**Background**

A regional purchasing body equips robot training cells in public technical colleges. Students use the robots to load bars and blocks into lathes and mills. The cells have 24 V DC at the robot wrist but no compressed air. The colleges need an electric parallel gripper with two fingers, bought by tender under a ten-year framework, which their own technicians can repair with hand tools and catalogue spares.

**Goals**

- Total stroke 100 mm, shared equally by two centring jaws.
- Grip 1,176 N, both jaws together, adjustable downwards.
- Carry 6 kg of oily steel by friction alone (coefficient 0.1, safety factor 2), including 40 mm round bar.
- Jaw speed 33 mm/s each.
- Keep the part gripped when power fails, and let it be freed from outside with an ordinary screwdriver.
- Put the grip centre at least 120 mm beyond the body, to reach a chuck.
- Last 1.5 million full grips.

**Constraints**

- Body no more than 260 mm long and 95 mm wide, without the cable.
- Mass with fingers no more than 5.5 kg.
- Supply 24 V, 10 A peak; commands by RS-485; the motor driver inside the gripper.
- A local button that cuts motor power, and a visible warning of damp inside, since workshops are unheated at night.
- Dry indoor use with stray chips: IP30.
- Fits a robot flange to ISO 9409-1-50-4-M6. Also fits existing brackets with two M8 screws 90 mm apart and two 6 mm pins 120 mm apart, on either long face.
- 200 a year. Tender price €2,900, so a works cost near €1,600.
- The maker is a small precision machine shop. It can spend €4,000 on dedicated tooling, and two fitters assemble with hand tools and a bench press.

**Design reasoning**

**What the fingers ask of the rest**

Each finger presses with 588 N. Friction then carries 1,176 × 0.1 / 2 = 58.8 N, which is 6 kg with nothing over. I put the grip centre 134 mm above the top cover, or 253 mm above the underside. That lever sizes the guides. The drive pushes at z = 89.5, so each jaw sees 588 × 0.1635 = 96 N m of pitch.

A plain slide as long as my carrier, 98.8 mm, would take that as 973 N at each end. At friction 0.15 it would lose about 290 N, half the grip. So the jaws run on profile rails.

**Two jaws that pass each other**

Two jaws in one line are the obvious layout. Bearings, belt and end plates need 75 mm of the 260, which leaves 92.5 mm a jaw. Less 50 mm of stroke, that is 42.5 mm of carriage, shorter than one long size 12 block (45.4 mm). So I put the jaws in two tracks, 41 mm apart, where they pass each other. Each has its own 149 mm rail and two blocks 52 mm apart. At either end of the stroke the outermost block stops 0.8 mm short of the rail's end, so they can't stand wider. Each block carries 96 / 0.052 = 1.85 kN against a static rating of 5.9 kN, a factor of 3.2.

Fingers left in their tracks would twist the workpiece with 588 × 0.041 = 24 N m. L-shaped bases therefore bring both back to the middle plane. The screw lies in that plane too, so grip puts no yaw on the blocks.

**Holding without power**

A ball screw would need less torque, but it runs back under load and needs a brake. At this price I prefer a thread that holds by itself: Tr12 × 2, right hand on one half and left hand on the other, with a bronze nut for each jaw. The lead angle is atan(2 / 11π) = 3.3°. Greased bronze on steel, at friction 0.12 on 15° flanks, gives 7.1°. One screw centres both jaws, and their thrusts cancel in it as 588 N of tension.

Both nuts take 1,176 × 5.5 × tan 10.4° = 1.2 N m. The motor gives 0.4 N m rated and 0.9 N m peak. Direct drive would ask 1.3 N m with losses. A 2:1 belt at 90 % asks 0.66 N m, a short pulse after which the thread holds. At 2,000 rpm the jaws move 33 mm/s, so a larger ratio would miss the speed.

The screw's left end lies 0.2 mm behind the end cover's outer face and has a 1.3 mm slot. Freeing a full grip takes about 1,176 × 5.5 × tan 3.8° = 0.4 N m on a screwdriver.

**Where the motor goes**

In line with the screw, the 80 mm motor makes the body at least 267 mm long. Beside the guides, its 57 mm adds to the 74 mm across the blocks, well over 95. So it lies under the deck, in a bay 59 mm wide, with the belt at the right end. The driver board fills the bay left of it.

The belt is HTD 3M, 9 mm wide, on 20 and 40 teeth. Peak pull is 0.9 / 0.00955 = 94 N. A sprung arm presses a roller on its back with 20 N of spring, for an estimated 54 N in the belt. In reverse that run becomes the tight one and would push the arm away. A backstop screw, run up to 0.05 mm from the spring's seat and locked, prevents that.

The fixed end of the screw has a pair of 708 angular-contact bearings in a holder outside the left end plate. A 608 floats in the right plate, so heat can't strain the screw.

**Pieces and how they are made**

A cast housing would spend the tooling money on one piece. At 200 a year I mill it from 6061, with open bays that a cutter reaches from the faces and ends. End plates, tray and top cover are milled too. Steel would weigh nearly three times as much and break the mass limit. The bearing holder, cap and roller are turned. The side covers are 1 mm 5052 and the end covers 1 mm 304, laser-cut and folded round 1 mm inside radii.

The finger is 6061, 39.5 mm deep at the foot and 14.5 mm at the tip, with a pocket in its back. About 20 mm up, the bending moment is 588 × 97 = 57 N m, for about 37 MPa. A hollow of radius 20 near the tip holds the bar. The base has the harder job, since the load turns a corner in 12 mm of metal. I estimate 140 MPa there, so it is 7075, with a gusset. Its screw counterbores have floors rounded by 1 mm, because one lies where the arm bends most. The carriers are 7075 as well. The jaws are C45, so that threads survive changes of fingers.

Chips fall on the slots, so each jaw drags a 0.8 mm stainless shutter between tray and cover.

**Wires**

No wire moves with the jaws. The cable enters a recess in the left end by an elbow, beside the stop button, the damp lamp and a service socket. Its leads pass through a window in the end plate to the board, which has eight headers, no two alike. A fixed sensor finds the open position on a steel pin in the left carrier.

**Assembly and service**

The board goes in from below, then the rails and blocks on top. Carriers and nuts go on the screw as one group, laid on the blocks. End plates and bearings follow. Only then are the carriers screwed down, once the screw has lined them up. Jaws, belt, tensioner, tray, shutters and covers come next, then the bottom plate and fingers.

To mount on a robot, the bottom plate goes on the flange first, and eight M4 outside the wrist hold the gripper to it. For a new belt, the belt cover comes off and the backstop is undone two turns. The screw pulley has no flanges and slides out of the loop. Two plugged ports at the back let a grease needle reach threads and rails at half stroke. Bearings, rails, belt, motor and screws are bought to catalogue sizes. The lead screw, its nuts and the board are not, so catalogue repair is missed there; the buyer must be asked whether the maker's spares will do.

**Check against the brief**

- Stroke: met, 50 mm a jaw between buffers.
- Grip: met by calculation, 0.66 of 0.9 N m; thread friction, and the lower grips set by motor current, to be tested.
- Payload: met for 6 kg held at its centre of mass, with no surplus, so the grip test must show the full 1,176 N. The 40 mm bar fits the hollows.
- Speed: met, 33 mm/s.
- Hold and release: met by calculation; holding under vibration to be tested.
- Reach: met, 134 mm against 120.
- Size: met, 228.3 mm long over the screw heads and 83 mm wide over the mounting pads, against 260 and 95.
- Mass: about 5 kg, an estimate to be weighed.
- Life: to be tested. I estimate 10 million grips for the base's counterbore; nut wear is the less certain part, to be worked out from load and travel before release.
- Supply: met by calculation, about 0.66 / 0.4 × 4.4 = 7.3 A in the motor at full grip. The power and motor headers are rated 10 A, so the peak leaves them no margin; their heating must be calculated.
- Stop button and damp lamp: provided. RS-485, driver, damp sensor and the transistor by which the button cuts motor power: circuits listed, but not in the model yet; the board has only its headers, and the parts must be laid out.
- IP30: missed as drawn. The limit is 2.5 mm, but the belt cover's floor has a 3 × 5.5 mm gap at two corners, and on a bracket the bottom plate's 6.6 mm flange holes and 6 mm pin hole stay open. The flap's neck must be shortened and plugs added, then tested. The vents are 2.2 mm high. With the jaws shut, each shutter leaves a 0.5 mm slit at its slot's outer end.
- Flange and brackets: met, with M8 holes 90 mm and pin holes 120 mm apart on both long faces.
- Price: not costed; €1,600 and the €4,000 of tooling aren't shown until machining times and suppliers' prices are in. The self-locking thread, the single motor and milling without moulds serve it.

The weak spot is a single finger that hits something fixed. At motor peak it takes all 1,600 N. That puts 5.0 kN on a block, a factor of only 1.2, and about 380 MPa in the base. The controller must therefore hold the current to 4.4 A while the jaws travel, which limits the motor's own push to 700 N; what the turning rotor adds on impact is to be tested.

design.py (build123d, millimetres) builds the pieces and their assembly, and ends with product, the parts list, where each made piece names the folder of its shop programs. Its other words: bodies: what moves as one, the first standing still; joins: how the copies of a body hold; joints: a tree, each at 0 in the pose drawn; after: joints that move first; holds_by: the pair that keeps a setting, or hand, or load; stops: copies that meet at the end of a range; couples: gears, screws, belts and cables; springs: their two ends; cables: drawn only; order: each copy with the way it comes from, and how far; show: about six seconds of the product at work; stands: false if it is held, hung or bolted down; mounted: what a wall, door or bench holds; in_place: wound, tied or threaded where it sits; yearly: how many are made in a year; spec: the ratings, loads, sizes and flows of such a product; drives: what moves each axis; tools: tool points with their payload. Part 1 of 3:

FILE: design.py
"""Electric parallel two-jaw gripper: 100 mm stroke, 1,176 N, self-locking, with its driver built in.

A brushless motor turns a right- and left-hand lead screw through a toothed belt. Each nut pushes a carrier along
its own rail. The jaws run in two staggered tracks, and L-shaped bases bring the fingers back to the middle plane.
"""

import math

from build123d import *


# ---- Body; heights count from the underside ----
LENGTH, WIDTH, HEIGHT = 225, 82, 119
FLANK_W = 79  # across the end covers and the housing's foot
HOUSING_L = 150
PAD_W, PAD_CHAMFER = 83, 0.5  # across the mounting pads, which stand above the heads of the covers' screws
BOTTOM_T, PAD_Z, DECK_Z = 3, 25, 80  # the mounting pads reach from PAD_Z to the deck
BAY_W, BAY_Z = 59, 67.5  # motor and board bay
GUTTER_W, GUTTER_Z = 21, 71.5  # way of the nuts in the deck
SHOULDER_H = 2  # the rails' locating shoulders
MOUNT_Z, MOUNT_PITCH, MOUNT_PIN_PITCH = 52.5, 90, 120  # M8 holes and 6 H7 pin holes in each pad
MOUNT_SEAT_D, MOUNT_SEAT_DEEP = 10, 2.5  # for centring sleeves
BLANKING_L, BLANKING_SINK = 8, 3  # set screws close the M8 holes that are not in use
SEAM = 0.2  # between covers and their neighbours
LEAD_IN = 0.4

# ---- Bottom plate: the tool's side of ISO 9409-1-50-4-M6 ----
# The plate goes on the robot first, by four low-head M6 x 10 (DIN 7984) from inside. The gripper then goes on the plate's boss.
BOSS_L, BOSS_W, BOSS_Z, BOSS_R = 76, 68, 9.5, 10
BOSS_PLAY, BOSS_POCKET_Z = 0.1, 10
FLANGE_PCD, FLANGE_PILOT_D, FLANGE_PIN_D, FLANGE_GRIP = 50, 31.5, 6, 2.5
FLANGE_SEAT_D, FLANGE_SEAT_Z = 64, 3  # recess for the robot's 63 mm flange; the pilot stands in it
BOTTOM_SCREWS = [(x, y) for x in (-62, -40, 40, 62) for y in (-34.5, 34.5)]  # outside the robot's wrist

# ---- End plates, as (y, z) ----
PLATE_T, PLATE_GRIP = 8, 3.6
PLATE_X = HOUSING_L / 2 + PLATE_T
PLATE_SCREWS = [(s * y, z) for s in (-1, 1) for y, z in ((33.5, 20), (16.5, 74))]
PLATE_DOWELS = [(-33, 70), (33, 70)]
PLATE_WAIST_Z = (72, 78)  # the plate narrows here by the side covers' thickness
WINDOW_W, WINDOW_Z, WINDOW_R = 54, (10, 60), 6  # cable way in the release plate

# ---- Tray, shutters and top cover ----
TRAY_Z, TRAY_T = 108.5, 4
LID_Z = TRAY_Z + TRAY_T
TRACK_Y, TRACK_W, CHANNEL_W = 20.5, 20, 21
CHANNEL_Z, SHUTTER_T, SHUTTER_L, SHUTTER_PLAY = 117.5, 0.8, 143.5, 0.3  # play above, below and on each side
SHUTTER_W, SHUTTER_Z = CHANNEL_W - 2 * SHUTTER_PLAY, CHANNEL_Z - SHUTTER_PLAY - SHUTTER_T
TRACK_Z = SHUTTER_Z - SHUTTER_PLAY
SLOT_X, SLOT_W, SLOT_R = (-32.5, 60.5), 16.5, 1.5  # the right jaw's slot
TRAY_SLOT_X, TRAY_SLOT_R = (-52.5, 62.5), 3.5
TRAY_RELIEF, TRAY_RELIEF_W, TRAY_RELIEF_R = 0.5, 24, 7  # the left end clears the bearing holder, whose flange stands above the release plate
SKIRT_T, LID_CHAMFER, SEAM_CHAMFER = 3, 0.6, 0.4
NOTCH_W, NOTCH_DEEP = 6.5, 2.2
EDGE_SCREWS = [(x, y) for x in (-70, 0, 70) for y in (-38, 38)]
FLUSH_SCREWS = [(0, 0)] + [(x, y) for x in (-35, 35) for y in (-34, 34)]
POST_X = PLATE_X - PLATE_T / 2  # mid-thickness of an end plate
TRAY_SCREWS = [(x, y) for x in (-POST_X, POST_X) for y in (-TRACK_Y, TRACK_Y)]
TRAY_GRIP, TRAY_DOWEL_Y, TRAY_DOWEL_DEEP = 3.2, -7.5, 3.5
DOWEL_SLOT_L = 5  # the right dowel stands in a slot, which takes up the stack of housing and end plates

# ---- Sheet covers ----
SHEET, BEND_R, RELIEF = 1, 1, 1
WING_L, COVER_FOOT = (LENGTH - HOUSING_L) / 2 - SEAM, BOTTOM_T + SEAM
WING_SCREW_Z = (9.5, 84.5, 101)
WING_NOTCH = 6  # length of the bend relief along the wing
END_SCREWS = [(y, 115) for y in (-36, 0, 36)]
VENTS, VENT_L, VENT_H = [(y, 116.4) for y in (-27, -13.5, 13.5, 27)], 10, 2.2  # at the ends of the shutter channels
RELEASE_HOLE_D, RELEASE_SQUARE = 12, 16
FLAP_NECK_W = 66  # floor flap of the belt cover
SIDE_Z = (DECK_Z + SEAM, TRAY_Z - SEAM)
SIDE_FLANGE, SIDE_FLANGE_L = 8, HOUSING_L - 1  # they keep a pushed side cover off the guides
GREASE_PORTS, GREASE_PORT_D = [(-62, 99), (62, 99)], 8  # (x, z) at the back; at half stroke a needle reaches both threads and both rails

# ---- Connector recess, as (y, z) ----
RECESS_W, RECESS_Z, RECESS_R, PANEL_X, PANEL_T = 64, 53.5, 3, -97, 3
BOX_Z, BOX_WALL, BOX_R, BOX_CHAMFER = 62, 3, 4, 0.8
BOX_NOTCH_Y, BOX_NOTCH_W, BOX_NOTCH_L = 24, 6, 8  # for the home sensor's lead
BOX_SCREWS = [(-35.5, 25), (0, 58.5), (35.5, 25)]
ELBOW_AT, ELBOW_FLANGE, ELBOW_FLANGE_T, ELBOW_PITCH, ELBOW_SPIGOT_D = (19, 41.5), 21, 2, 16, 11
ELBOW_OUT, ELBOW_DROP = 8.5, 21  # the gland's axis from the panel, and its mouth below the flange's middle
SWITCH_AT, BUTTON_TRAVEL, PORT_AT = (-8, 41), 1.5, (0, 15)
LAMP_AT = (-22, 20)
PIGTAIL_D, PLUG_AT, PLUG_TURN, PLUG_D = 6.5, (-86, -125), 35, 18
PIGTAIL_LOOP = [((-129, 18), 190), ((-162, 2), 222), ((-188, -62), 270), ((-163, -113), 328), ((-124, -125), 352)]

# ---- Jaws; x counts outward from the gripping face, y is that of the right jaw ----
STROKE, OPENING = 50, 47.5
JAW_X, JAW_L, JAW_W, JAW_Z, JAW_TOP, JAW_CHAMFER = -10.5, 40, 15, 102, 125.5, 0.5
JAW_TAIL, JAW_GRIP, JAW_DOWEL_X = 19, 8, (-15, 15)
JAW_SCREWS = [(x, -0.5) for x in (-27, 0)]  # from the jaw's middle; set off it, away from the carrier's counterbores
BASE_SCREW_X, KEY_W, KEY_H, KEY_DEEP = (-11, 11), 4, 2.5, 3  # from the jaw's middle
BASE_T, BASE_STEP, BASE_GRIP, BASE_CORNER = 12, 1.5, 9, 10
BASE_CHAMFER, BASE_NOSE = 0.8, 2.5
BASE_SEAT_D, BASE_SEAT_R = 12, 1  # the screws' counterbores lie where the arm bends most, so their floors are rounded
GUSSET_X, GUSSET_Y, BASE_FILLET = -22, -9, 3.5  # the arm widens toward the finger, and stays 1 clear of the other base
FINGER_Z = JAW_TOP + BASE_T - BASE_STEP
FINGER_H, FINGER_T, FINGER_FOOT, FINGER_TIP, FINGER_R, FINGER_CORNER = 138, 16, 39.5, 14.5, 7, 2
FINGER_RELIEF, FINGER_RELIEF_H = 1, 81  # the shank stands back from the gripping face
HOLLOW_R, HOLLOW_DEEP, HOLLOW_H = 20, 8, 117  # holds a 40 mm bar
POCKET_W, POCKET_X, POCKET_H = 10, 18, 12.5
FINGER_SCREW_X, FINGER_DOWEL_X, FINGER_GRIP = (9, 29), 19, 4.2

# ---- Guides: miniature profile rail 12 with long blocks ----
RAIL_Y, RAIL_L, RAIL_W, RAIL_H, RAIL_WAIST, RAIL_PITCH, RAIL_SINK = 23.5, 149, 12, 8, 10, 25, 4.5
BLOCK_L, BLOCK_STEEL_L, BLOCK_W, BLOCK_H, BLOCK_GAP, BLOCK_PITCH, BLOCK_DEEP = 45.4, 32.4, 27, 13, 3, 20, 3.5
BLOCK_X = (-51, 1)  # as far apart as the stroke leaves room for: 1.85 kN a block at full grip, against a static rating of 5.9
RAIL_SCREWS = [((k - 2.5) * RAIL_PITCH, y) for y in (-RAIL_Y, RAIL_Y) for k in range(6)]
STOP_GAP = 0.6  # past each end of the stroke the buffer gives so much, and then the carrier meets the end plate
CARRIER_X = (STOP_GAP - HOUSING_L / 2, HOUSING_L / 2 - STROKE - STOP_GAP)
CARRIER_Y, CARRIER_Z, CARRIER_GRIP = (-36.2, -9.7), DECK_Z + BLOCK_H, 5
CARRIER_SCREWS = [(x + i * BLOCK_PITCH / 2, -RAIL_Y + j * BLOCK_PITCH / 2) for j in (-1, 1) for x in BLOCK_X for i in (-1, 1)]
LUG_X, LUG_W, LUG_H, LUG_BORE, LUG_R = (1, 14), 18.4, 34, 16, 1.5
BUFFER_AT, BUFFER_D, BUFFER_GRIP, BUFFER_L = (-22.5, 97.5), 6, 0.2, 8
BULGE_D, BULGE_DEEP = 7, 3.4  # room for the squeezed buffer
SENSOR_AT, SENSOR_X, SENSOR_L = (31, 96), -HOUSING_L / 2 - 0.2, 25  # its face lies behind the stop face, 0.8 from the flag of the open left carrier
FLAG_AT, FLAG_D, FLAG_L, GLUE_GAP = (-SENSOR_AT[0], 97), 6, 8, 0.1  # a steel pin, flush with the carrier's end

# ---- Lead screw Tr12 x 2 (ISO 2904) and its bearings ----
SCREW_Z, SLOT_TILT = 89.5, -45
RELEASE_D, RELEASE_SLOT_W, RELEASE_SLOT_DEEP = 7, 1.3, 2  # for a 1.2 x 6.5 screwdriver (ISO 2380)
RELEASE_X = -LENGTH / 2 + SEAM
THREAD_D, LEAD, THREAD_DEEP, THREAD_ROOT_W, THREAD_PLAY, FLANK = 12, 2, 1.25, 0.6, 0.1, 15
THREAD_X, NECK_D, JOURNAL_D = (2, 72), 9.4, 8
FIXED_X, FLOATING_X, LOCK_THREAD_X, DRIVE_END_X = -79.5, 75.5, (-102, -93), 110
FLAT_L, FLAT_DEEP = 9, 0.5
LOCK_PITCH, LOCK_NUT_H, LOCK_NUT_COLLAR = 0.75, 6.5, 2.5
NUT_BORE, NUT_MOUTH, NUT_D, NUT_FLANGE_T, NUT_FLANGE_W, NUT_PITCH = 10, 1.4, LUG_BORE - 0.1, 5, 16, 26
BEARING_D, BEARING_W, BEARING_RING_D = 22, 7, 12.5  # 608 and 708
SLEEVE_X, SLEEVE_D, SLEEVE_L = FLOATING_X + BEARING_W, 12, 7  # between the floating bearing and the pulley
HOLDER_D, HOLDER_T, HOLDER_SPIGOT_D, HOLDER_SPIGOT_L, HOLDER_LIP_D = 44, 12.2, 30, 7.5, 18  # wall and lip, 4 thick, bear the cap screws' preload
HOLDER_PCD = 37
HOLDER_SCREWS = [(HOLDER_PCD / 2 * math.cos(math.radians(a)), HOLDER_PCD / 2 * math.sin(math.radians(a))) for a in (20, 160, 200, 340)]
HOLDER_FLOOR = -FIXED_X - PLATE_X
CAP_T, CAP_NOSE_D, CAP_NECK_D, CAP_ROOM, SEAL_D, SEAL_W = 5.5, 29, 10, 6, 14, 4
CAP_GAP = 0.3  # stays open, so that the cap's screws clamp the outer rings at any width in their tolerance
CAP_X = PLATE_X + HOLDER_T + CAP_GAP
CAP_SPIGOT = CAP_X + FIXED_X - 2 * BEARING_W
CAP_L = LENGTH / 2 - SHEET - CAP_X
NOSE_SCREWS = [(i * RELEASE_SQUARE / 2, j * RELEASE_SQUARE / 2) for i in (-1, 1) for j in (-1, 1)]

# ---- Motor (NEMA 23 face), HTD 3M belt and tensioner, as (y, z) ----
MOTOR_Z, MOTOR_W, MOTOR_L, ENCODER_L, MOTOR_PITCH, MOTOR_PILOT_D, MOTOR_SHAFT_L = 38.5, 57, 66, 14, 47.14, 38.1, 25
MOTOR_SCREWS = [(i * MOTOR_PITCH / 2, j * MOTOR_PITCH / 2) for i in (-1, 1) for j in (-1, 1)]
MOTOR_SHOULDER_D, MOTOR_SHOULDER_L = 10, 7  # the pulley stops on it
MOTOR_LEADS = [(0, -17), (-12, -12)]  # power and encoder
BELT_X, BELT_W, BELT_PITCH, BELT_TEETH, BELT_BACK, BELT_LAND = 96, 9, 3, 65, 0.8, 0.38
BELT_TOOTH = [(0.35, 1.15), (0.65, 0.94), (0.88, 0.55), (1.1, 0)]  # half a tooth: along the belt, depth
SCREW_TEETH, MOTOR_TEETH, PULLEY_FACE, PULLEY_RIM, PULLEY_HUB_L = 40, 20, 10.6, 1.2, 7.5
SCREW_HUB_D, MOTOR_HUB_D = 24, 16
PULLEY_L = PULLEY_HUB_L + PULLEY_FACE + 2 * PULLEY_RIM
ROLLER_AT, ROLLER_D, ROLLER_LIP, ROLLER_LIP_D = (19, 56), 20, 0.8, 14
IDLER_BORE, IDLER_D, IDLER_W, IDLER_RING_D = 5, 16, 5, 8.5  # 625
IDLER_SEAT_D = IDLER_D - 0.01  # N7
PIVOT_AT, PIVOT_D, PIVOT_L, PIVOT_THREAD_L = (26, 36), 5, 10, 7
ARM_T, ARM_HUB_T, ARM_R, ARM_BOSS_D, ARM_SWING = 5.8, 9.8, 5.5, 8, 4  # it swings back only while the backstop is undone
ARM_X = PLATE_X + (PIVOT_L - ARM_HUB_T) / 2
TAIL_Y, SEAT_Y, SEAT_Z, SEAT_T, SEAT_SCREW_Y = (22, 30), (-8, 20), (8, 25.5), 10, (-4.5, 2.5)
SPRING_Z, SPRING_D, SPRING_WIRE, SPRING_COILS, SPRING_FREE = 13.5, 6, 0.8, 10, 26  # 20 N, for 54 N in the belt: over half of the motor's peak pull
SPRING_POCKET_D, SEAT_POCKET, TAIL_POCKET = 6.5, 13, 3
SPRING_Y = (SEAT_Y[1] - SEAT_POCKET, TAIL_Y[0] + TAIL_POCKET)
BACKSTOP_Z, BACKSTOP_L, BACKSTOP_GAP = 21.5, 16, 0.05  # once the spring has tensioned the belt, this screw is run up to the seat and locked: the arm can't give way in reverse
BACKSTOP_UNDONE = 720  # degrees, to change the belt

# ---- Driver board, as (x, y) from its middle; it hangs under the deck, parts down ----
BOARD_X, BOARD_L, BOARD_W, BOARD_T, BOARD_R, BOARD_GAP = -41, 66, 57, 1.6, 2, 3
BOARD_Z, BOARD_HOLE = BAY_Z - BOARD_GAP, 4.2
BOARD_SCREWS = [(x, y) for x in (-29, 22) for y in (-24.5, 24.5)]
SPACER_D, SPACER_SEAT_D, SPACER_SEAT_DEEP = 6, 6.2, 1  # the spacers are pressed into the board, and find their seats in the bay's roof
HEAT_PAD_X, HEAT_PAD_SIZE = 16, (12, 38, BOARD_GAP + 0.5)  # the board squeezes the pad by a seventh
JST = {  # pitch, width, height bare and mated, hole in the board, length past the outer poles, amps
    "VH": (3.96, 8.5, 10.9, 16.5, 1.7, 3.9, 10),
    "XH": (2.5, 5.75, 7, 9.8, 1, 4.9, 3),
    "PH": (2, 4.5, 6, 8, 0.75, 3.9, 2),
}
HEADERS = {  # series, poles, middle, turn; no two are alike, so that no plug fits another's header
    "Power": ("VH", 2, (-20, 22.5), 0),
    "Motor": ("VH", 3, (26, 0), 90),
    "Encoder": ("PH", 7, (1, -25.5), 0),
    "Signal": ("PH", 6, (-30, 12.8), 90),
    "Service": ("PH", 4, (-30, -0.5), 90),
    "Stop": ("PH", 2, (-30, -9.7), 90),
    "Lamp": ("XH", 2, (-12, -24.5), 0),
    "Home": ("PH", 3, (-20.8, -25.5), 0),
}

# ---- Standard holes and screws ----
PITCH = {2: 0.4, 3: 0.5, 4: 0.7, 5: 0.8, 6: 1, 8: 1.25}
CORE = {2: 1.6, 3: 2.5, 4: 3.3, 5: 4.2, 6: 5, 8: 6.8}
CLEAR = {2: 2.4, 3: 3.4, 4: 4.5, 6: 6.6}
COUNTERBORE = {3: 6, 4: 7.5, 6: 11}
CAP_HEAD = {2: (3.8, 1.5), 3: (5.5, 2.5), 4: (7, 3), 5: (8.5, 4), 6: (10, 5)}  # diameter, key
FLUSH_HEAD = 2.24  # ISO 10642: head over thread diameter
FIT = 0.02  # a pressed dowel's hole is so much smaller, a slip fit so much looser
RUN_OUT, REAM_STOCK, REAM_OVER = 3, 0.2, 0.6  # pitches drilled past a thread; what a reamer takes, and stops short by

UP, DOWN, RIGHT, LEFT, FRONT, BACK = (0, 0, 1), (0, 0, -1), (1, 0, 0), (-1, 0, 0), (0, -1, 0), (0, 1, 0)
RISE, SINK = (Align.CENTER, Align.CENTER, Align.MIN), (Align.CENTER, Align.CENTER, Align.MAX)


def facing(way, points):
    """Places on a face that looks along way."""
    return [Location(Plane(p, z_dir=way)) for p in points]


def level(z, points, way=UP):
    return facing(way, [(x, y, z) for x, y in points])


def across(x, points, way):
    return facing(way, [(x, y, z) for y, z in points])


def block(xs, ys, zs, mode=Mode.ADD):
    with Locations((sum(xs) / 2, sum(ys) / 2, sum(zs) / 2)):
        Box(abs(xs[1] - xs[0]), abs(ys[1] - ys[0]), abs(zs[1] - zs[0]), mode=mode)


def both(size, middle=0):
    return middle - size / 2, middle + size / 2


def drilled(d, depth):
    Cylinder(d / 2, depth, align=SINK, mode=Mode.SUBTRACT)


def mouth(d, size=LEAD_IN):
    Cone(d / 2, d / 2 + size, size, align=SINK, mode=Mode.SUBTRACT)


def tapped(d, depth):
    drilled(d, depth)
    drilled(CORE[d], depth + RUN_OUT * PITCH[d])


def reamed(d, depth, blind=True):
    drilled(d, depth)
    if blind:
        drilled(round(d, 1) - REAM_STOCK, depth + REAM_OVER)
    mouth(d)


def counterbored(d, thickness, grip):
    drilled(CLEAR[d], thickness)
    drilled(COUNTERBORE[d], thickness - grip)


def countersunk(d, thickness):
    drilled(CLEAR[d], thickness)
    mouth(CLEAR[d], (FLUSH_HEAD * d - CLEAR[d]) / 2)


def turned(*profile):
    """Revolves an outline of (radius, z) points about z."""
    with BuildSketch(Plane.XZ) as outline:
        Polygon(*profile, align=None)
    revolve(outline.sketch, Axis.Z)


# ======== Frame ========
def make_housing():
    with BuildPart() as housing:
        block(both(HOUSING_L), both(PAD_W), (PAD_Z, DECK_Z))
        chamfer(housing.edges().filter_by(Axis.X).group_by(Axis.Z)[-1], PAD_CHAMFER)
        block(both(HOUSING_L), both(FLANK_W), (BOTTOM_T, PAD_Z))
        block(both(HOUSING_L), both(2 * RAIL_Y - RAIL_W), (DECK_Z, DECK_Z + SHOULDER_H))
        block(both(HOUSING_L), both(GUTTER_W), (GUTTER_Z, HEIGHT), Mode.SUBTRACT)
        block(both(HOUSING_L), both(BAY_W), (0, BAY_Z), Mode.SUBTRACT)
        with BuildSketch():
            RectangleRounded(BOSS_L + BOSS_PLAY, BOSS_W + BOSS_PLAY, BOSS_R)
        extrude(amount=BOSS_POCKET_Z, mode=Mode.SUBTRACT)
        with Locations(*level(DECK_Z, RAIL_SCREWS)):
            tapped(3, 8)
        with Locations(*level(BOTTOM_T, BOTTOM_SCREWS, DOWN)):
            tapped(4, 8.5)
        with Locations(*level(BAY_Z, [(BOARD_X + x, y) for x, y in BOARD_SCREWS], DOWN)):
            drilled(3, DECK_Z - BAY_Z)  # M3, tapped through from above
            drilled(SPACER_SEAT_D, SPACER_SEAT_DEEP)
        for side in (-1, 1):
            with Locations(*across(side * HOUSING_L / 2, PLATE_SCREWS, (side, 0, 0))):
                tapped(4, 9.5)
            with Locations(*across(side * HOUSING_L / 2, PLATE_DOWELS, (side, 0, 0))):
                reamed(4 - FIT, 6)
            with Locations(*facing((0, side, 0), [(x, side * PAD_W / 2, MOUNT_Z) for x in both(MOUNT_PITCH)])):
                drilled(8, (PAD_W - BAY_W) / 2)  # M8
                drilled(MOUNT_SEAT_D, MOUNT_SEAT_DEEP)
            with Locations(*facing((0, side, 0), [(x, side * PAD_W / 2, MOUNT_Z) for x in both(MOUNT_PIN_PITCH)])):
                reamed(6, 7)
    return housing.part


def make_bottom_plate():
    pilot = (FLANGE_PILOT_D - FIT) / 2
    with BuildPart() as plate:
        block(both(2 * PLATE_X), both(FLANK_W), (0, BOTTOM_T))
        with BuildSketch(Plane.XY.offset(BOTTOM_T)):  # the boss locates the housing
            RectangleRounded(BOSS_L, BOSS_W, BOSS_R)
        extrude(amount=BOSS_Z - BOTTOM_T)
        chamfer(plate.edges().group_by(Axis.Z)[-1], 2 * LEAD_IN)
        with Locations(*level(0, BOTTOM_SCREWS, DOWN)):
            countersunk(4, BOTTOM_T)
        with Locations(*level(0, [(0, 0)], DOWN)):
            drilled(FLANGE_SEAT_D, FLANGE_SEAT_Z)
            mouth(FLANGE_SEAT_D)
        turned((0, 0), (pilot - LEAD_IN, 0), (pilot, LEAD_IN), (pilot, FLANGE_SEAT_Z), (0, FLANGE_SEAT_Z))
        with Locations(*level(FLANGE_SEAT_Z, [(FLANGE_PCD / 2, 0)], DOWN)):
            reamed(FLANGE_PIN_D, BOSS_Z - FLANGE_SEAT_Z, blind=False)
        with Locations((0, 0, BOSS_Z)), PolarLocations(FLANGE_PCD / 2, 4, 45):
            counterbored(6, BOSS_Z - FLANGE_SEAT_Z, FLANGE_GRIP)
    return plate.part


def end_plate():
    """What both end plates share. The inner face lies at x = 0, the outer one toward +x."""
    low, high = FLANK_W / 2 - SHEET, FLANK_W / 2 - 2 * SHEET
    half = [(low, BOTTOM_T), (low, PLATE_WAIST_Z[0]), (high, PLATE_WAIST_Z[1]), (high, TRAY_Z)]
    with BuildPart() as plate:
        with BuildSketch(Plane.YZ):
            Polygon(*half, *[(-y, z) for y, z in half[::-1]], align=None)
        extrude(amount=PLATE_T)
        with Locations(*across(PLATE_T, PLATE_SCREWS, RIGHT)):
            counterbored(4, PLATE_T, PLATE_GRIP)
        with Locations(*across(0, PLATE_DOWELS, LEFT)):
            reamed(4 + FIT, PLATE_T, blind=False)
        with Locations(*level(TRAY_Z, [(PLATE_T / 2, y) for y in both(2 * TRACK_Y)])):
            tapped(4, 8)
        with Locations(*level(TRAY_Z, [(PLATE_T / 2, TRAY_DOWEL_Y)])):
            reamed(3 - FIT, TRAY_DOWEL_DEEP)
        for side in (-1, 1):
            with Locations(*facing((0, side, 0), [(PLATE_T / 2, side * (low if z < DECK_Z else high), z) for z in WING_SCREW_Z])):
                tapped(3, 7)
    return plate.part


def make_motor_plate():
    with BuildPart() as plate:
        add(end_plate())
        with Locations(*across(PLATE_T, [(0, SCREW_Z)], RIGHT)):  # the 608 floats in this seat
            reamed(BEARING_D, PLATE_T, blind=False)
        with Locations(*across(0, [(0, MOTOR_Z)], LEFT)):  # NEMA 23 pilot
            reamed(MOTOR_PILOT_D + FIT, PLATE_T, blind=False)
        with Locations(*across(PLATE_T, [(y, MOTOR_Z + z) for y, z in MOTOR_SCREWS], RIGHT)):
            counterbored(4, PLATE_T, PLATE_GRIP)
        with Locations(*across(PLATE_T, [PIVOT_AT], RIGHT)):
            drilled(4, PLATE_T)  # M4
        with Locations(*across(PLATE_T, [(y, SPRING_Z) for y in SEAT_SCREW_Y], RIGHT)):
            drilled(3, PLATE_T)  # M3
    return plate.part


def make_release_plate():
    with BuildPart() as plate:
        add(end_plate())
        with Locations(*across(PLATE_T, [(0, SCREW_Z)], RIGHT)):
            reamed(HOLDER_SPIGOT_D, PLATE_T, blind=False)
        with Locations(*across(PLATE_T, [(y, SCREW_Z + z) for y, z in HOLDER_SCREWS], RIGHT)):
            drilled(3, PLATE_T)  # M3
        with Locations(*across(PLATE_T, [(-SENSOR_AT[0], SENSOR_AT[1])], RIGHT)):
            drilled(5, PLATE_T)  # M5 x 0.5
        with BuildSketch(Plane.YZ), Locations((0, sum(WINDOW_Z) / 2)):
            RectangleRounded(WINDOW_W, WINDOW_Z[1] - WINDOW_Z[0], WINDOW_R)
        extrude(amount=PLATE_T, mode=Mode.SUBTRACT)
    return plate.part


def jaw_slots(xs, radius, z):
    with BuildSketch(Plane.XY.offset(z)) as slots:
        with Locations((sum(xs) / 2, -TRACK_Y), (-sum(xs) / 2, TRACK_Y)):
            RectangleRounded(xs[1] - xs[0], SLOT_W, radius)
    return slots.sketch


def dowel_seats(z, depth, blind):
    """A hole at the left and a slot at the right, in a face that looks down."""
    with Locations(*level(z, [(-POST_X, -TRAY_DOWEL_Y)], DOWN)):
        reamed(3 + FIT, depth, blind)
    with BuildSketch(Plane.XY.offset(z)) as slot, Locations((POST_X, TRAY_DOWEL_Y)):
        SlotOverall(DOWEL_SLOT_L, 3 + FIT)
    extrude(slot.sketch, amount=depth, mode=Mode.SUBTRACT)


def make_shutter_tray():
    with BuildPart() as tray:
        block(both(2 * PLATE_X), both(WIDTH), (TRAY_Z, LID_Z))
        chamfer(tray.edges().filter_by(Axis.X).group_by(Axis.Z)[-1], SEAM_CHAMFER)
        for y in both(2 * TRACK_Y):
            block(both(2 * PLATE_X), both(TRACK_W, y), (LID_Z, TRACK_Z))
        extrude(jaw_slots(TRAY_SLOT_X, TRAY_SLOT_R, TRAY_Z), amount=TRACK_Z - TRAY_Z, mode=Mode.SUBTRACT)
        with BuildSketch(Plane.XY.offset(TRAY_Z)), Locations((TRAY_RELIEF - PLATE_X - TRAY_RELIEF_R, 0)):
            SlotCenterToCenter(TRAY_RELIEF_W, 2 * TRAY_RELIEF_R, 90)
        extrude(amount=TRACK_Z - TRAY_Z, mode=Mode.SUBTRACT)
        with BuildSketch(Plane.XY.offset(TRAY_Z + TRAY_GRIP)):  # open notches for the screws' heads
            with Locations(*[(x + math.copysign(PLATE_T / 2, x), y) for x, y in TRAY_SCREWS]):
                SlotCenterToCenter(PLATE_T, COUNTERBORE[4])
        extrude(amount=TRACK_Z - TRAY_Z, mode=Mode.SUBTRACT)
        with Locations(*level(TRAY_Z + TRAY_GRIP, TRAY_SCREWS)):
            drilled(CLEAR[4], TRAY_GRIP)
        with Locations(*level(LID_Z, EDGE_SCREWS + FLUSH_SCREWS)):
            drilled(3, TRAY_T)  # M3
        dowel_seats(TRAY_Z, TRAY_T, blind=False)
    return tray.part


def make_top_cover():
    long = both(LENGTH - 2 * SHEET)
    with BuildPart() as cover:
        block(long, both(WIDTH), (TRAY_Z, HEIGHT))
        chamfer(cover.edges().filter_by(Axis.X).group_by(Axis.Z)[-1], LID_CHAMFER)
        block(both(2 * (PLATE_X + SEAM)), both(WIDTH), (TRAY_Z, LID_Z), Mode.SUBTRACT)
        block(long, both(WIDTH - 2 * SKIRT_T), (TRAY_Z, LID_Z), Mode.SUBTRACT)
        for y in both(2 * TRACK_Y):
            block(long, both(CHANNEL_W, y), (LID_Z, CHANNEL_Z), Mode.SUBTRACT)
        extrude(jaw_slots(SLOT_X, SLOT_R, CHANNEL_Z), amount=HEIGHT - CHANNEL_Z, mode=Mode.SUBTRACT)
        with BuildSketch(Plane.XY.offset(HEIGHT)):  # open notches for the edge screws' heads
            with Locations(*[(x, y + math.copysign(NOTCH_W / 2, y)) for x, y in EDGE_SCREWS]):
                SlotCenterToCenter(NOTCH_W, NOTCH_W, 90)
        extrude(amount=-NOTCH_DEEP, mode=Mode.SUBTRACT)
        with Locations(*level(HEIGHT - NOTCH_DEEP, EDGE_SCREWS)):
            drilled(CLEAR[3], HEIGHT - NOTCH_DEEP - LID_Z)
        with Locations(*level(HEIGHT, FLUSH_SCREWS)):
            countersunk(3, HEIGHT - LID_Z)
        dowel_seats(LID_Z, TRAY_DOWEL_DEEP, blind=True)
        with Locations(*across(long[0], END_SCREWS, LEFT), *across(long[1], END_SCREWS, RIGHT)):
            tapped(3, 6)
    return cover.part


# ======== Covers ========
def make_side_cover():
    """A channel with two ears. The outer face lies at z = 0, and y is the height in the product."""
    middle, high, outer, inward = sum(SIDE_Z) / 2, SIDE_Z[1] - SIDE_Z[0], BEND_R + SHEET, (Align.CENTER, Align.MIN)
    with BuildPart() as cover:
        with BuildSketch(Plane.YZ) as channel:
            with Locations((middle, 0)):
                Rectangle(high, SIDE_FLANGE, align=inward)
            fillet(channel.vertices().group_by(Axis.Y)[0], outer)
            with Locations((middle, SHEET)):
                RectangleRounded(high - 2 * SHEET, 2 * SIDE_FLANGE, BEND_R, align=inward, mode=Mode.SUBTRACT)
        extrude(amount=SIDE_FLANGE_L / 2, both=True)
        with BuildSketch():
            with Locations((0, middle)):
                RectangleRounded(2 * PLATE_X, high, 1)
            with Locations(*[(0, z) for z in SIDE_Z]):  # bend reliefs
                Rectangle(SIDE_FLANGE_L + 2 * RELIEF, 2 * (outer + RELIEF), mode=Mode.SUBTRACT)
            with Locations(*[(x, z) for x in both(2 * POST_X) for z in WING_SCREW_Z[1:]]):
                Circle(CLEAR[3] / 2, mode=Mode.SUBTRACT)
        extrude(amount=SHEET)
    return cover.part


def make_rear_cover():
    with BuildPart() as cover:
        add(make_side_cover())
        with Locations(*level(SHEET, GREASE_PORTS)):
            drilled(GREASE_PORT_D, SHEET)
    return cover.part


def end_cover():
    """What both end covers share. The outer face lies at x = 0, the wings point toward +x."""
    foot, flat = COVER_FOOT, FLANK_W / 2 - BEND_R - SHEET
    with BuildPart() as cover:
        with BuildSketch(Plane.XY.offset(foot)) as channel:
            Rectangle(WING_L, FLANK_W, align=(Align.MIN, Align.CENTER))
            fillet(channel.vertices().group_by(Axis.X)[0], BEND_R + SHEET)
            with Locations((SHEET, 0)):
                RectangleRounded(2 * WING_L, FLANK_W - 2 * SHEET, BEND_R, align=(Align.MIN, Align.CENTER), mode=Mode.SUBTRACT)
        extrude(amount=TRAY_Z - SEAM - foot)
        block((0, WING_NOTCH), both(WIDTH), (TRAY_Z - RELIEF, TRAY_Z), Mode.SUBTRACT)
        with BuildSketch(Plane.YZ):  # the head is as wide as the top cover
            with Locations((0, (TRAY_Z + HEIGHT) / 2)):
                RectangleRounded(WIDTH, HEIGHT - TRAY_Z, LID_CHAMFER)
            with Locations((0, TRAY_Z - RELIEF / 2)):
                Rectangle(2 * flat - RELIEF, RELIEF)
                with GridLocations(2 * flat - RELIEF, 1, 2, 1):
                    Circle(RELIEF / 2, mode=Mode.SUBTRACT)
            with Locations(*VENTS):
                SlotOverall(VENT_L, VENT_H, mode=Mode.SUBTRACT)
        extrude(amount=SHEET)
        with Locations(*across(0, END_SCREWS, LEFT)):
            drilled(CLEAR[3], SHEET)
        with Locations(*facing(FRONT, [(LENGTH / 2 - POST_X, -FLANK_W / 2, z) for z in WING_SCREW_Z])):
            drilled(CLEAR[3], FLANK_W)
    return cover.part


def make_release_cover():
    with BuildPart() as cover:
        add(end_cover())
        block((0, SHEET), both(RECESS_W), (0, RECESS_Z), Mode.SUBTRACT)
        with Locations(*across(0, [(0, SCREW_Z)], LEFT)):
            drilled(RELEASE_HOLE_D, SHEET)
        with Locations(*across(0, BOX_SCREWS + [(y, SCREW_Z + z) for y, z in NOSE_SCREWS], LEFT)):
            drilled(CLEAR[3], SHEET)
    return cover.part


FLAP_L, FLAP_W, FLAP_NECK_L = LENGTH / 2 - PLATE_X - SEAM, FLANK_W - 2 * SHEET - 3 * SEAM, 4


def make_belt_cover():
    foot, outer = COVER_FOOT, BEND_R + SHEET
    with BuildPart() as cover:
        add(end_cover())
        block((0, SHEET), both(FLAP_NECK_W + 2 * RELIEF), (0, foot + outer + RELIEF), Mode.SUBTRACT)
        with BuildSketch(Plane.XZ) as knee:  # the floor flap closes the belt room from below
            with Locations((0, foot)):
                Rectangle(FLAP_NECK_L, outer + RELIEF, align=Align.MIN)
            fillet(knee.vertices().sort_by_distance((0, foot, 0))[0], outer)
            with Locations((SHEET, foot + SHEET)):
                RectangleRounded(FLAP_L, FLAP_L, BEND_R, align=Align.MIN, mode=Mode.SUBTRACT)
        extrude(amount=FLAP_NECK_W / 2, both=True)
        block((FLAP_NECK_L, FLAP_L), both(FLAP_W), (foot, foot + SHEET))
    return cover.part


BOX_X, BOX_W = (SHEET - LENGTH / 2, -PLATE_X - SEAM), FLANK_W - 2 * (SHEET + SEAM)
ELBOW_SCREWS = [(ELBOW_AT[0] + y, ELBOW_AT[1] + z) for y in both(ELBOW_PITCH) for z in both(ELBOW_PITCH)]
PANEL_HOLES = {ELBOW_SPIGOT_D + 0.2: ELBOW_AT, 12.2: SWITCH_AT, 10.2: PORT_AT, 8.2: LAMP_AT}


def make_connector_box():
    foot = COVER_FOOT
    with BuildPart() as box:
        block(BOX_X, both(BOX_W), (foot, BOX_Z))
        chamfer(box.edges().filter_by(Axis.Z).group_by(Axis.X)[0], BOX_CHAMFER)  # clears the cover's bends
        with BuildSketch(Plane.YZ.offset(BOX_X[0])):  # the recess, open below
            RectangleRounded(RECESS_W, 2 * RECESS_Z, RECESS_R)
        extrude(amount=PANEL_X - BOX_X[0], mode=Mode.SUBTRACT)
        with BuildSketch(Plane.YZ.offset(PANEL_X + PANEL_T)), Locations((0, (foot + BOX_Z) / 2)):  # wiring room
            RectangleRounded(RECESS_W, BOX_Z - foot - 2 * BOX_WALL, BOX_R)
        extrude(amount=BOX_X[1] - PANEL_X - PANEL_T, mode=Mode.SUBTRACT)
        block((BOX_X[1] - BOX_NOTCH_L, BOX_X[1]), both(BOX_NOTCH_W, BOX_NOTCH_Y), (BOX_Z - BOX_WALL, BOX_Z), Mode.SUBTRACT)
        for d, at in PANEL_HOLES.items():
            with Locations(*across(PANEL_X, [at], LEFT)):
                drilled(d, PANEL_T)
        with Locations(*across(PANEL_X, ELBOW_SCREWS, LEFT)):
            drilled(2, PANEL_T)  # M2
        with Locations(*across(BOX_X[0], BOX_SCREWS, LEFT)):
            tapped(3, 6)
    return box.part


# ======== Jaws ========
BUFFER_PLACES = across(CARRIER_X[0], [BUFFER_AT], LEFT) + across(CARRIER_X[1], [BUFFER_AT], RIGHT)


def make_carrier():
    with BuildPart() as carrier:
        with BuildSketch(Plane.XY.offset(CARRIER_Z)) as plan:
            with Locations((CARRIER_X[0], CARRIER_Y[0])):
                Rectangle(CARRIER_X[1] - CARRIER_X[0], CARRIER_Y[1] - CARRIER_Y[0], align=Align.MIN)
            with Locations((LUG_X[0], CARRIER_Y[1])):
                Rectangle(LUG_X[1] - LUG_X[0], LUG_W / 2 - CARRIER_Y[1], align=Align.MIN)
            fillet(plan.vertices().group_by(Axis.Y)[1].sort_by(Axis.X)[1:3], LUG_R)
        extrude(amount=JAW_Z - CARRIER_Z)
        block(LUG_X, both(LUG_W), both(LUG_H, SCREW_Z))
        with BuildSketch(Plane.XY.offset(JAW_Z)):  # open notches for the outer screws' heads
            with Locations(*[(x, y - NOTCH_W / 2) for x, y in CARRIER_SCREWS if y < -RAIL_Y]):
                SlotCenterToCenter(NOTCH_W, NOTCH_W, 90)
        extrude(amount=CARRIER_Z + CARRIER_GRIP - JAW_Z, mode=Mode.SUBTRACT)
        with Locations(*level(JAW_Z, CARRIER_SCREWS)):
            counterbored(3, JAW_Z - CARRIER_Z, CARRIER_GRIP)
        with Locations(*level(JAW_Z, [(JAW_X + x, y - TRACK_Y) for x, y in JAW_SCREWS])):
            drilled(6, JAW_Z - CARRIER_Z)  # M6
        with Locations(*level(JAW_Z, [(JAW_X + x, -TRACK_Y) for x in JAW_DOWEL_X])):
            reamed(4 - FIT, 5.5)
        with Locations(*across(LUG_X[1], [(0, SCREW_Z)], RIGHT)):  # pilot for the nut
            reamed(LUG_BORE, LUG_X[1] - LUG_X[0], blind=False)
        with Locations(*across(LUG_X[1], [(0, z) for z in both(NUT_PITCH, SCREW_Z)], RIGHT)):
            drilled(4, LUG_X[1] - LUG_X[0])  # M4
        with Locations(*BUFFER_PLACES):
            drilled(BUFFER_D - BUFFER_GRIP, BUFFER_L - STOP_GAP)
            drilled(BULGE_D, BULGE_DEEP)
        with Locations(*across(CARRIER_X[1], [FLAG_AT], RIGHT)):
            drilled(FLAG_D + GLUE_GAP, FLAG_L)
    return carrier.part


def make_jaw():
    high, tail = JAW_TOP - JAW_Z, SHUTTER_Z - JAW_Z
    with BuildPart() as jaw:
        Box(JAW_L, JAW_W, high, align=RISE)
        chamfer(jaw.edges().filter_by(Axis.Z).group_by(Axis.X)[-1], JAW_CHAMFER)
        block((-JAW_L / 2 - JAW_TAIL, -JAW_L / 2), both(JAW_W), (0, tail))  # the shutter lies on this tail
        block(both(KEY_W), both(JAW_W), (high - KEY_DEEP, high), Mode.SUBTRACT)
        with Locations(*level(high, JAW_SCREWS)):
            counterbored(6, high, JAW_GRIP)
        with Locations(*level(high, [(x, 0) for x in BASE_SCREW_X])):
            tapped(6, 12.5)
        with Locations(*level(0, [(x, 0) for x in JAW_DOWEL_X], DOWN)):
            reamed(4 + FIT, 5)
    return jaw.part


SHUTTER_END = SLOT_X[1] - 0.5 - JAW_X  # from the jaw's middle; with the carrier on its stop, it is still 0.9 off the end cover


def make_shutter():
    with BuildPart() as shutter:
        with BuildSketch():
            with Locations((SHUTTER_END, 0)):
                RectangleRounded(SHUTTER_L, SHUTTER_W, 2, align=(Align.MAX, Align.CENTER))
            Rectangle(JAW_L + 2 * SEAM, JAW_W + 2 * SEAM, mode=Mode.SUBTRACT)
        extrude(amount=SHUTTER_T)
    return shutter.part


def make_finger_base():
    """x = 0 at the gripping face, y = 0 in the middle plane, z = 0 on the jaw."""
    nose, outer, inner, side = JAW_X - JAW_L / 2, -TRACK_Y - JAW_W / 2, -TRACK_Y + JAW_W / 2, FINGER_T / 2
    with BuildPart() as base:
        with BuildSketch() as plan:
            Polygon((nose, outer), (FINGER_FOOT - BASE_CORNER, outer), (FINGER_FOOT, outer + BASE_CORNER), (FINGER_FOOT, side - FINGER_CORNER),
                    (FINGER_FOOT - FINGER_CORNER, side), (FINGER_RELIEF, side), (FINGER_RELIEF, GUSSET_Y), (GUSSET_X, inner), (nose, inner), align=None)
            fillet([plan.vertices().sort_by_distance(corner)[0] for corner in ((FINGER_RELIEF, GUSSET_Y, 0), (GUSSET_X, inner, 0))], BASE_FILLET)
        extrude(amount=BASE_T)
        chamfer(base.edges().group_by(Axis.Z)[-1], BASE_CHAMFER)
        with BuildSketch(Plane.XZ):
            Polygon((nose, BASE_T - BASE_NOSE), (nose + BASE_NOSE, BASE_T), (nose, BASE_T), align=None)
        extrude(amount=-outer, mode=Mode.SUBTRACT)
        block((nose, FINGER_FOOT), (-side, side), (BASE_T - BASE_STEP, BASE_T), Mode.SUBTRACT)  # the finger's seat and shoulder
        block(both(KEY_W - 2 * FIT, JAW_X), (outer, inner), (-KEY_H, 0))  # tongue
        with Locations(*level(BASE_T, [(JAW_X + x, -TRACK_Y) for x in BASE_SCREW_X])):
            drilled(CLEAR[6], BASE_T)
            drilled(BASE_SEAT_D, BASE_T - BASE_GRIP)
        floors = base.faces().filter_by(Plane.XY).filter_by_position(Axis.Z, *both(FIT, BASE_GRIP))
        fillet([floor.outer_wire().edge() for floor in floors], BASE_SEAT_R)
        with Locations(*level(0, [(x, 0) for x in FINGER_SCREW_X], DOWN)):
            counterbored(6, BASE_T - BASE_STEP, FINGER_GRIP)
        with Locations(*level(BASE_T - BASE_STEP, [(FINGER_DOWEL_X, 0)])):
            reamed(4 - FIT, 5.5)
    return base.part


def make_finger():
    """x = 0 at the gripping face, z = 0 at the foot."""
    with BuildPart() as finger:
        with BuildSketch(Plane.XZ) as side:
            Polygon((0, 0), (FINGER_FOOT, 0), (FINGER_TIP, FINGER_H), (0, FINGER_H), align=None)
            fillet(side.vertices().sort_by_distance((FINGER_TIP, FINGER_H, 0))[0], FINGER_R)
            with Locations((FINGER_RELIEF - FINGER_R, 0)):
                SlotCenterToCenter(2 * FINGER_RELIEF_H, 2 * FINGER_R, 90, mode=Mode.SUBTRACT)
            with Locations((HOLLOW_DEEP - HOLLOW_R, HOLLOW_H)):
                Circle(HOLLOW_R, mode=Mode.SUBTRACT)
        extrude(amount=FINGER_T / 2, both=True)
        with BuildSketch():  # the foot's back corners follow the base
            for y in both(FINGER_T):
                with Locations((FINGER_FOOT, y)):
                    RegularPolygon(FINGER_CORNER, 4)
        extrude(amount=FINGER_H, mode=Mode.SUBTRACT)
        with Locations((POCKET_X + POCKET_W / 2, 0, POCKET_H + POCKET_W / 2)):  # round-bottomed pocket; it runs out of the back near the tip
            Sphere(POCKET_W / 2, mode=Mode.SUBTRACT)
            Cylinder(POCKET_W / 2, FINGER_H, align=RISE, mode=Mode.SUBTRACT)
            Box(FINGER_FOOT, POCKET_W, FINGER_H, align=(Align.MIN, Align.CENTER, Align.MIN), mode=Mode.SUBTRACT)
        with BuildSketch(Plane.YZ.offset(POCKET_X + POCKET_W / 2)), Locations((0, POCKET_H + POCKET_W / 2)):
            Circle(POCKET_W / 2)
        extrude(amount=FINGER_FOOT, mode=Mode.SUBTRACT)
        with Locations(*level(0, [(FINGER_SCREW_X[0], 0)], DOWN)):
            tapped(6, 13.5)
        with Locations(*level(0, [(FINGER_SCREW_X[1], 0)], DOWN)):
            drilled(6, POCKET_H + POCKET_W / 2)  # M6, through into the pocket
        with Locations(*level(0, [(FINGER_DOWEL_X, 0)], DOWN)):
            reamed(4 + FIT, 5)
    return finger.part


# ======== Lead screw and bearings; their axis is z ========
def thread_groove(root_r, open_r, root_w, left):
    """One turn of a trapezoidal groove, from its root out past the crest."""
    open_w = root_w + 2 * abs(open_r - root_r) * math.tan(math.radians(FLANK))
    with BuildSketch(Plane.XZ) as section:
        Polygon((root_r, -root_w / 2), (open_r, -open_w / 2), (open_r, open_w / 2), (root_r, root_w / 2), align=None)
    with BuildLine() as path:
        Helix(LEAD, LEAD, (root_r + open_r) / 2, lefthand=left)
    return sweep(section.sketch, path.line, is_frenet=True, mode=Mode.PRIVATE)


def screw_blank():
    """The lead screw before its two threads are cut."""
    stub, journal, neck, crest, start, end = RELEASE_D / 2, JOURNAL_D / 2, NECK_D / 2, THREAD_D / 2, *THREAD_X
    ramp = crest - neck
    thread = [(neck, start), (crest, start + ramp), (crest, end - ramp), (neck, end)]
    with BuildPart() as blank:
        turned((0, RELEASE_X), (stub - LEAD_IN, RELEASE_X), (stub, RELEASE_X + LEAD_IN), (stub, LOCK_THREAD_X[0]), (journal, LOCK_THREAD_X[0] + journal - stub),
               (journal, FIXED_X), (neck, FIXED_X), *[(r, -z) for r, z in thread[::-1]], *thread, (neck, FLOATING_X), (journal, FLOATING_X),
               (journal, DRIVE_END_X - LEAD_IN), (journal - LEAD_IN, DRIVE_END_X), (0, DRIVE_END_X))
        block((journal - FLAT_DEEP, JOURNAL_D), both(JOURNAL_D), (DRIVE_END_X - FLAT_L, DRIVE_END_X), Mode.SUBTRACT)
        block(both(RELEASE_SLOT_W), both(RELEASE_D), (RELEASE_X, RELEASE_X + RELEASE_SLOT_DEEP), Mode.SUBTRACT)
    return blank.part


def make_lead_screw():
    with BuildPart() as screw:
        add(screw_blank())
        for left, starts in ((False, range(0, THREAD_X[1], LEAD)), (True, range(-THREAD_X[1], 0, LEAD))):
            groove = thread_groove(THREAD_D / 2 - THREAD_DEEP, THREAD_D / 2 + 0.2, THREAD_ROOT_W, left)
            with Locations(*[(0, 0, z) for z in starts]):
                add(groove, mode=Mode.SUBTRACT)
    return screw.part


NUT_BODY_L = LUG_X[1] - LUG_X[0]


def nut_thread_start(left):
    """Where the groove crosses the nut's x axis, so that the jaws stand evenly about the middle."""
    return ((0 if left else LEAD / 2) - LEAD * SLOT_TILT / 360 - OPENING - LUG_X[1]) % LEAD


def lead_nut(left):
    """z = 0 where the flange bears on the lug."""
    bore, body, rim = NUT_BORE / 2, NUT_D / 2, LUG_H / 2
    groove = thread_groove(bore + THREAD_DEEP, bore - 0.2, THREAD_ROOT_W + THREAD_PLAY, left)
    with BuildPart() as nut:
        turned((bore + NUT_MOUTH, -NUT_BODY_L), (body - LEAD_IN, -NUT_BODY_L), (body, LEAD_IN - NUT_BODY_L), (body, 0), (rim, 0), (rim, NUT_FLANGE_T),
               (bore + NUT_MOUTH, NUT_FLANGE_T), (bore, NUT_FLANGE_T - NUT_MOUTH), (bore, NUT_MOUTH - NUT_BODY_L))
        Box(NUT_FLANGE_W, 2 * LUG_H, 2 * LUG_H, mode=Mode.INTERSECT)
        with Locations(*level(NUT_FLANGE_T, [(0, y) for y in both(NUT_PITCH)])):
            drilled(CLEAR[4], NUT_FLANGE_T)
        with Locations(*[(0, 0, nut_thread_start(left) + LEAD * k) for k in range(-9, 3)]):
            add(groove, mode=Mode.SUBTRACT)
    return nut.part


def make_right_nut():
    return lead_nut(left=False)


def make_left_nut():
    return lead_nut(left=True)


def make_bearing_holder():
    """z = 0 where the flange bears on the release plate."""
    lip, seat, spigot = HOLDER_LIP_D / 2, BEARING_D / 2, (HOLDER_SPIGOT_D - FIT) / 2
    with BuildPart() as holder:
        turned((lip, -HOLDER_SPIGOT_L), (spigot - LEAD_IN, -HOLDER_SPIGOT_L), (spigot, LEAD_IN - HOLDER_SPIGOT_L), (spigot, 0), (HOLDER_D / 2, 0), (HOLDER_D / 2, HOLDER_T),
               (seat + LEAD_IN, HOLDER_T), (seat, HOLDER_T - LEAD_IN), (seat, HOLDER_FLOOR), (lip, HOLDER_FLOOR))
        with Locations(*level(HOLDER_T, HOLDER_SCREWS)):
            drilled(CLEAR[3], HOLDER_T)
    return holder.part


def make_release_cap():
    """z = 0 under the flange. The spigot clamps the outer rings, the nose carries the seal and the end cover."""
    room, spigot, seal, neck, nose = HOLDER_LIP_D / 2, BEARING_D / 2 - FIT, SEAL_D / 2, CAP_NECK_D / 2, CAP_NOSE_D / 2
    with BuildPart() as cap:
        turned((room, -CAP_SPIGOT), (spigot - LEAD_IN, -CAP_SPIGOT), (spigot, LEAD_IN - CAP_SPIGOT), (spigot, 0), (HOLDER_D / 2, 0), (HOLDER_D / 2, CAP_T), (nose, CAP_T), (nose, CAP_L),
               (seal + LEAD_IN, CAP_L), (seal, CAP_L - LEAD_IN), (seal, CAP_L - SEAL_W), (neck, CAP_L - SEAL_W), (neck, CAP_ROOM), (room, CAP_ROOM))
        with Locations(*level(CAP_T, HOLDER_SCREWS)):
            drilled(CLEAR[3], CAP_T)
        with Locations(*level(CAP_L, NOSE_SCREWS)):
            tapped(3, 6)
    return cap.part


# ======== Tensioner; x and y are the product's y and z ========
ARM_BOSS_H = BELT_X - IDLER_W - ARM_X
SPRING_X = ARM_X + ARM_HUB_T / 2

def make_tensioner_arm():
    with BuildPart() as arm:
        with BuildSketch() as plan:
            SlotCenterPoint((Vector(PIVOT_AT) + Vector(ROLLER_AT)) / 2, ROLLER_AT, 2 * ARM_R)
            with Locations((TAIL_Y[0], SEAT_Z[0])):
                Rectangle(TAIL_Y[1] - TAIL_Y[0], PIVOT_AT[1] - SEAT_Z[0], align=Align.MIN)
            fillet([v for v in plan.vertices() if PIVOT_AT[1] - ARM_R < v.Y < PIVOT_AT[1] - ARM_R / 2], ARM_R)
        extrude(amount=ARM_HUB_T)
        block((0, WIDTH), (PIVOT_AT[1] + ARM_R, DECK_Z), (ARM_T, ARM_HUB_T), Mode.SUBTRACT)  # room for the roller
        with Locations(ROLLER_AT):  # bears on the inner ring only
            Cylinder(ARM_BOSS_D / 2, ARM_BOSS_H, align=RISE)
        with Locations(*level(ARM_BOSS_H, [ROLLER_AT])):
            drilled(5, ARM_BOSS_H)  # M5
        with Locations(*level(ARM_HUB_T, [PIVOT_AT])):
            reamed(PIVOT_D, ARM_HUB_T, blind=False)
        with Locations(*facing(LEFT, [(TAIL_Y[0], SPRING_Z, ARM_HUB_T / 2)])):
            drilled(SPRING_POCKET_D, TAIL_POCKET)
        with Locations(*facing(LEFT, [(TAIL_Y[0], BACKSTOP_Z, ARM_HUB_T / 2)])):
            drilled(4, TAIL_Y[1] - TAIL_Y[0])  # M4
    return arm.part


def make_spring_seat():
    with BuildPart() as seat:
        block(SEAT_Y, SEAT_Z, (0, SEAT_T))
        with Locations(*level(SEAT_T, [(y, SPRING_Z) for y in SEAT_SCREW_Y])):
            drilled(CLEAR[3], SEAT_T)
        with Locations(*facing(RIGHT, [(SEAT_Y[1], SPRING_Z, SPRING_X - PLATE_X)])):
            drilled(SPRING_POCKET_D, SEAT_POCKET)
    return seat.part


def ring(outside, bore, high):
    with BuildPart() as sleeve:
        turned((bore / 2, 0), (outside / 2, 0), (outside / 2, high), (bore / 2, high))
    return sleeve.part


def make_tensioner_spring():
    return ring(SPRING_D, SPRING_D - 2 * SPRING_WIRE, SPRING_Y[1] - SPRING_Y[0])


def make_tensioner_roller():
    """Its lip lies between the bearings and the arm, so it cannot walk off either way."""
    seat, deep = IDLER_SEAT_D / 2, 2 * IDLER_W
    with BuildPart() as roller:
        turned((seat + LEAD_IN, 0), (ROLLER_D / 2, 0), (ROLLER_D / 2, deep + ROLLER_LIP), (ROLLER_LIP_D / 2, deep + ROLLER_LIP), (ROLLER_LIP_D / 2, deep), (seat, deep), (seat, LEAD_IN))
    return roller.part


def make_driver_board():
    with BuildPart() as board:
        with BuildSketch():
            RectangleRounded(BOARD_L, BOARD_W, BOARD_R)
            with Locations(*BOARD_SCREWS):
                Circle(BOARD_HOLE / 2, mode=Mode.SUBTRACT)
            for series, poles, (x, y), turn in HEADERS.values():
                pitch, *_, hole, _, _ = JST[series]
                with Locations(Location((x, -y), turn)), GridLocations(pitch, 1, poles, 1):
                    Circle(hole / 2, mode=Mode.SUBTRACT)
        extrude(amount=BOARD_T)
    return board.part


# ======== Bought: guides ========
def rail_section(play):
    w, n, h = RAIL_W / 2 + play, RAIL_WAIST / 2 + play, RAIL_H
    half = [(w, -play), (w, h * 0.45), (n, h * 0.58), (n, h * 0.68), (w, h * 0.8), (w, h * 0.95 + play), (w - h * 0.05, h + play)]
    with BuildSketch(Plane.YZ) as section:
        Polygon(*half, *[(-y, z) for y, z in half[::-1]], align=None)
    return section.sketch


def make_guide_rail():
    with BuildPart() as rail:
        extrude(rail_section(0), amount=RAIL_L / 2, both=True)
        with Locations(*level(RAIL_H, [(x, 0) for x, y in RAIL_SCREWS if y > 0])):
            counterbored(3, RAIL_H, RAIL_H - RAIL_SINK)
    return rail.part


BLOCK_HOLES = [(x, y) for x in both(BLOCK_PITCH) for y in both(BLOCK_PITCH)]


def make_guide_block():
    with BuildPart() as slider:
        block(both(BLOCK_STEEL_L), both(BLOCK_W), (BLOCK_GAP, BLOCK_H))
        chamfer(slider.edges().filter_by(Axis.X).group_by(Axis.Z)[-1], 0.3)
        block(both(BLOCK_L), both(BLOCK_W - 0.8), (BLOCK_GAP, BLOCK_H - 0.5))  # end caps with wipers
        extrude(rail_section(0.05), amount=BLOCK_L / 2, both=True, mode=Mode.SUBTRACT)
        with Locations(*level(BLOCK_H, BLOCK_HOLES)):
            drilled(3, BLOCK_DEEP)
    return slider.part


def make_buffer():
    with BuildPart() as buffer:
        Cylinder(BUFFER_D / 2, BUFFER_L, align=SINK)
        chamfer(buffer.edges().filter_by(GeomType.CIRCLE), LEAD_IN)
    return buffer.part


def make_grease_plug():
    """z = 0 on the cover's outer face."""
    neck, head, lip = GREASE_PORT_D / 2, 1.2, 0.8
    with BuildPart() as plug:
        turned((0, -head), (neck + 0.7, -head), (neck + 1.5, -head / 3), (neck + 1.5, 0), (neck, 0), (neck, SHEET), (neck + 0.8, SHEET), (neck, SHEET + lip),
               (neck - 1.2, SHEET + lip), (neck - 1.2, 0), (0, 0))
    return plug.part


# ======== Bought: motor and belt drive ========
def make_motor_stator():
    """z = 0 on the flange; Hall sensors and encoder lie under the rear cap."""
    with BuildPart() as stator:
        for top, high, corner in ((0, 10, 4), (-10, MOTOR_L - 20, 9), (10 - MOTOR_L, 10, 4)):  # front shield, stack, rear shield
            with BuildSketch(Plane.XY.offset(top)) as section:
                Rectangle(MOTOR_W, MOTOR_W)
                chamfer(section.vertices(), corner)
            extrude(amount=-high)
        turned((0, 1.6), (MOTOR_PILOT_D / 2 - LEAD_IN, 1.6), (MOTOR_PILOT_D / 2, 1.6 - LEAD_IN), (MOTOR_PILOT_D / 2, 0), (0, 0))
        with Locations((0, 0, -MOTOR_L)):
            Cylinder(23, ENCODER_L, align=SINK)
        chamfer(stator.edges().group_by(Axis.Z)[0], 1.5)
        with Locations((0, 0, 2)):
            drilled(JOURNAL_D + 0.06, MOTOR_L + 12)
            drilled(MOTOR_SHOULDER_D + 0.06, MOTOR_L / 2)
        with Locations((0, 0, -11)):
            drilled(29, MOTOR_L - 22)
        with Locations(*level(0, MOTOR_SCREWS)):
            drilled(4, 8)
    return stator.part


def make_motor_rotor():
    with BuildPart() as rotor:
        turned((0, -MOTOR_L - 9), (JOURNAL_D / 2, -MOTOR_L - 9), (JOURNAL_D / 2, 11.1 - MOTOR_L), (14, 11.1 - MOTOR_L), (14, -11.1), (MOTOR_SHOULDER_D / 2, -11.1),
               (MOTOR_SHOULDER_D / 2, MOTOR_SHOULDER_L), (JOURNAL_D / 2, MOTOR_SHOULDER_L), (JOURNAL_D / 2, MOTOR_SHAFT_L - LEAD_IN), (JOURNAL_D / 2 - LEAD_IN, MOTOR_SHAFT_L), (0, MOTOR_SHAFT_L))
        block((JOURNAL_D / 2 - FLAT_DEEP, JOURNAL_D), both(JOURNAL_D), (MOTOR_SHOULDER_L + 0.5, MOTOR_SHAFT_L), Mode.SUBTRACT)
    return rotor.part


def pitch_radius(teeth):
    return teeth * BELT_PITCH / math.tau


def timing_pulley(teeth, hub, flanged):
    """z = 0 at the hub's end. One M4 set screw points along x, the other along y."""
    tip = pitch_radius(teeth) - BELT_LAND
    with BuildSketch() as groove:
        Polygon((0.3, 1), (-1.28, 0.92), (-1.28, -0.92), (0.3, -1), align=None)
        fillet(groove.vertices().sort_by(Axis.X)[:2], 0.88)
    with BuildPart() as pulley:
        with BuildSketch(Plane.XY.offset(PULLEY_HUB_L)):
            Circle(tip)
            with PolarLocations(tip, teeth):
                add(groove.sketch, mode=Mode.SUBTRACT)
        extrude(amount=PULLEY_L - PULLEY_HUB_L)
        if flanged:
            with Locations((0, 0, PULLEY_HUB_L), (0, 0, PULLEY_L - PULLEY_RIM)):
                Cylinder(round(tip + 2.3, 1), PULLEY_RIM, align=RISE)
        Cylinder(hub / 2, PULLEY_HUB_L, align=RISE)
        Hole(JOURNAL_D / 2)
        with Locations(*level(0, [(0, 0)], DOWN), *level(PULLEY_L, [(0, 0)])):
            mouth(JOURNAL_D)
        with Locations(*facing(RIGHT, [(hub / 2, 0, PULLEY_HUB_L / 2)]), *facing(BACK, [(0, hub / 2, PULLEY_HUB_L / 2)])):
            drilled(4, hub / 2)
    return pulley.part


def make_screw_pulley():
    return timing_pulley(SCREW_TEETH, SCREW_HUB_D, flanged=False)


def make_motor_pulley():
    return timing_pulley(MOTOR_TEETH, MOTOR_HUB_D, flanged=True)
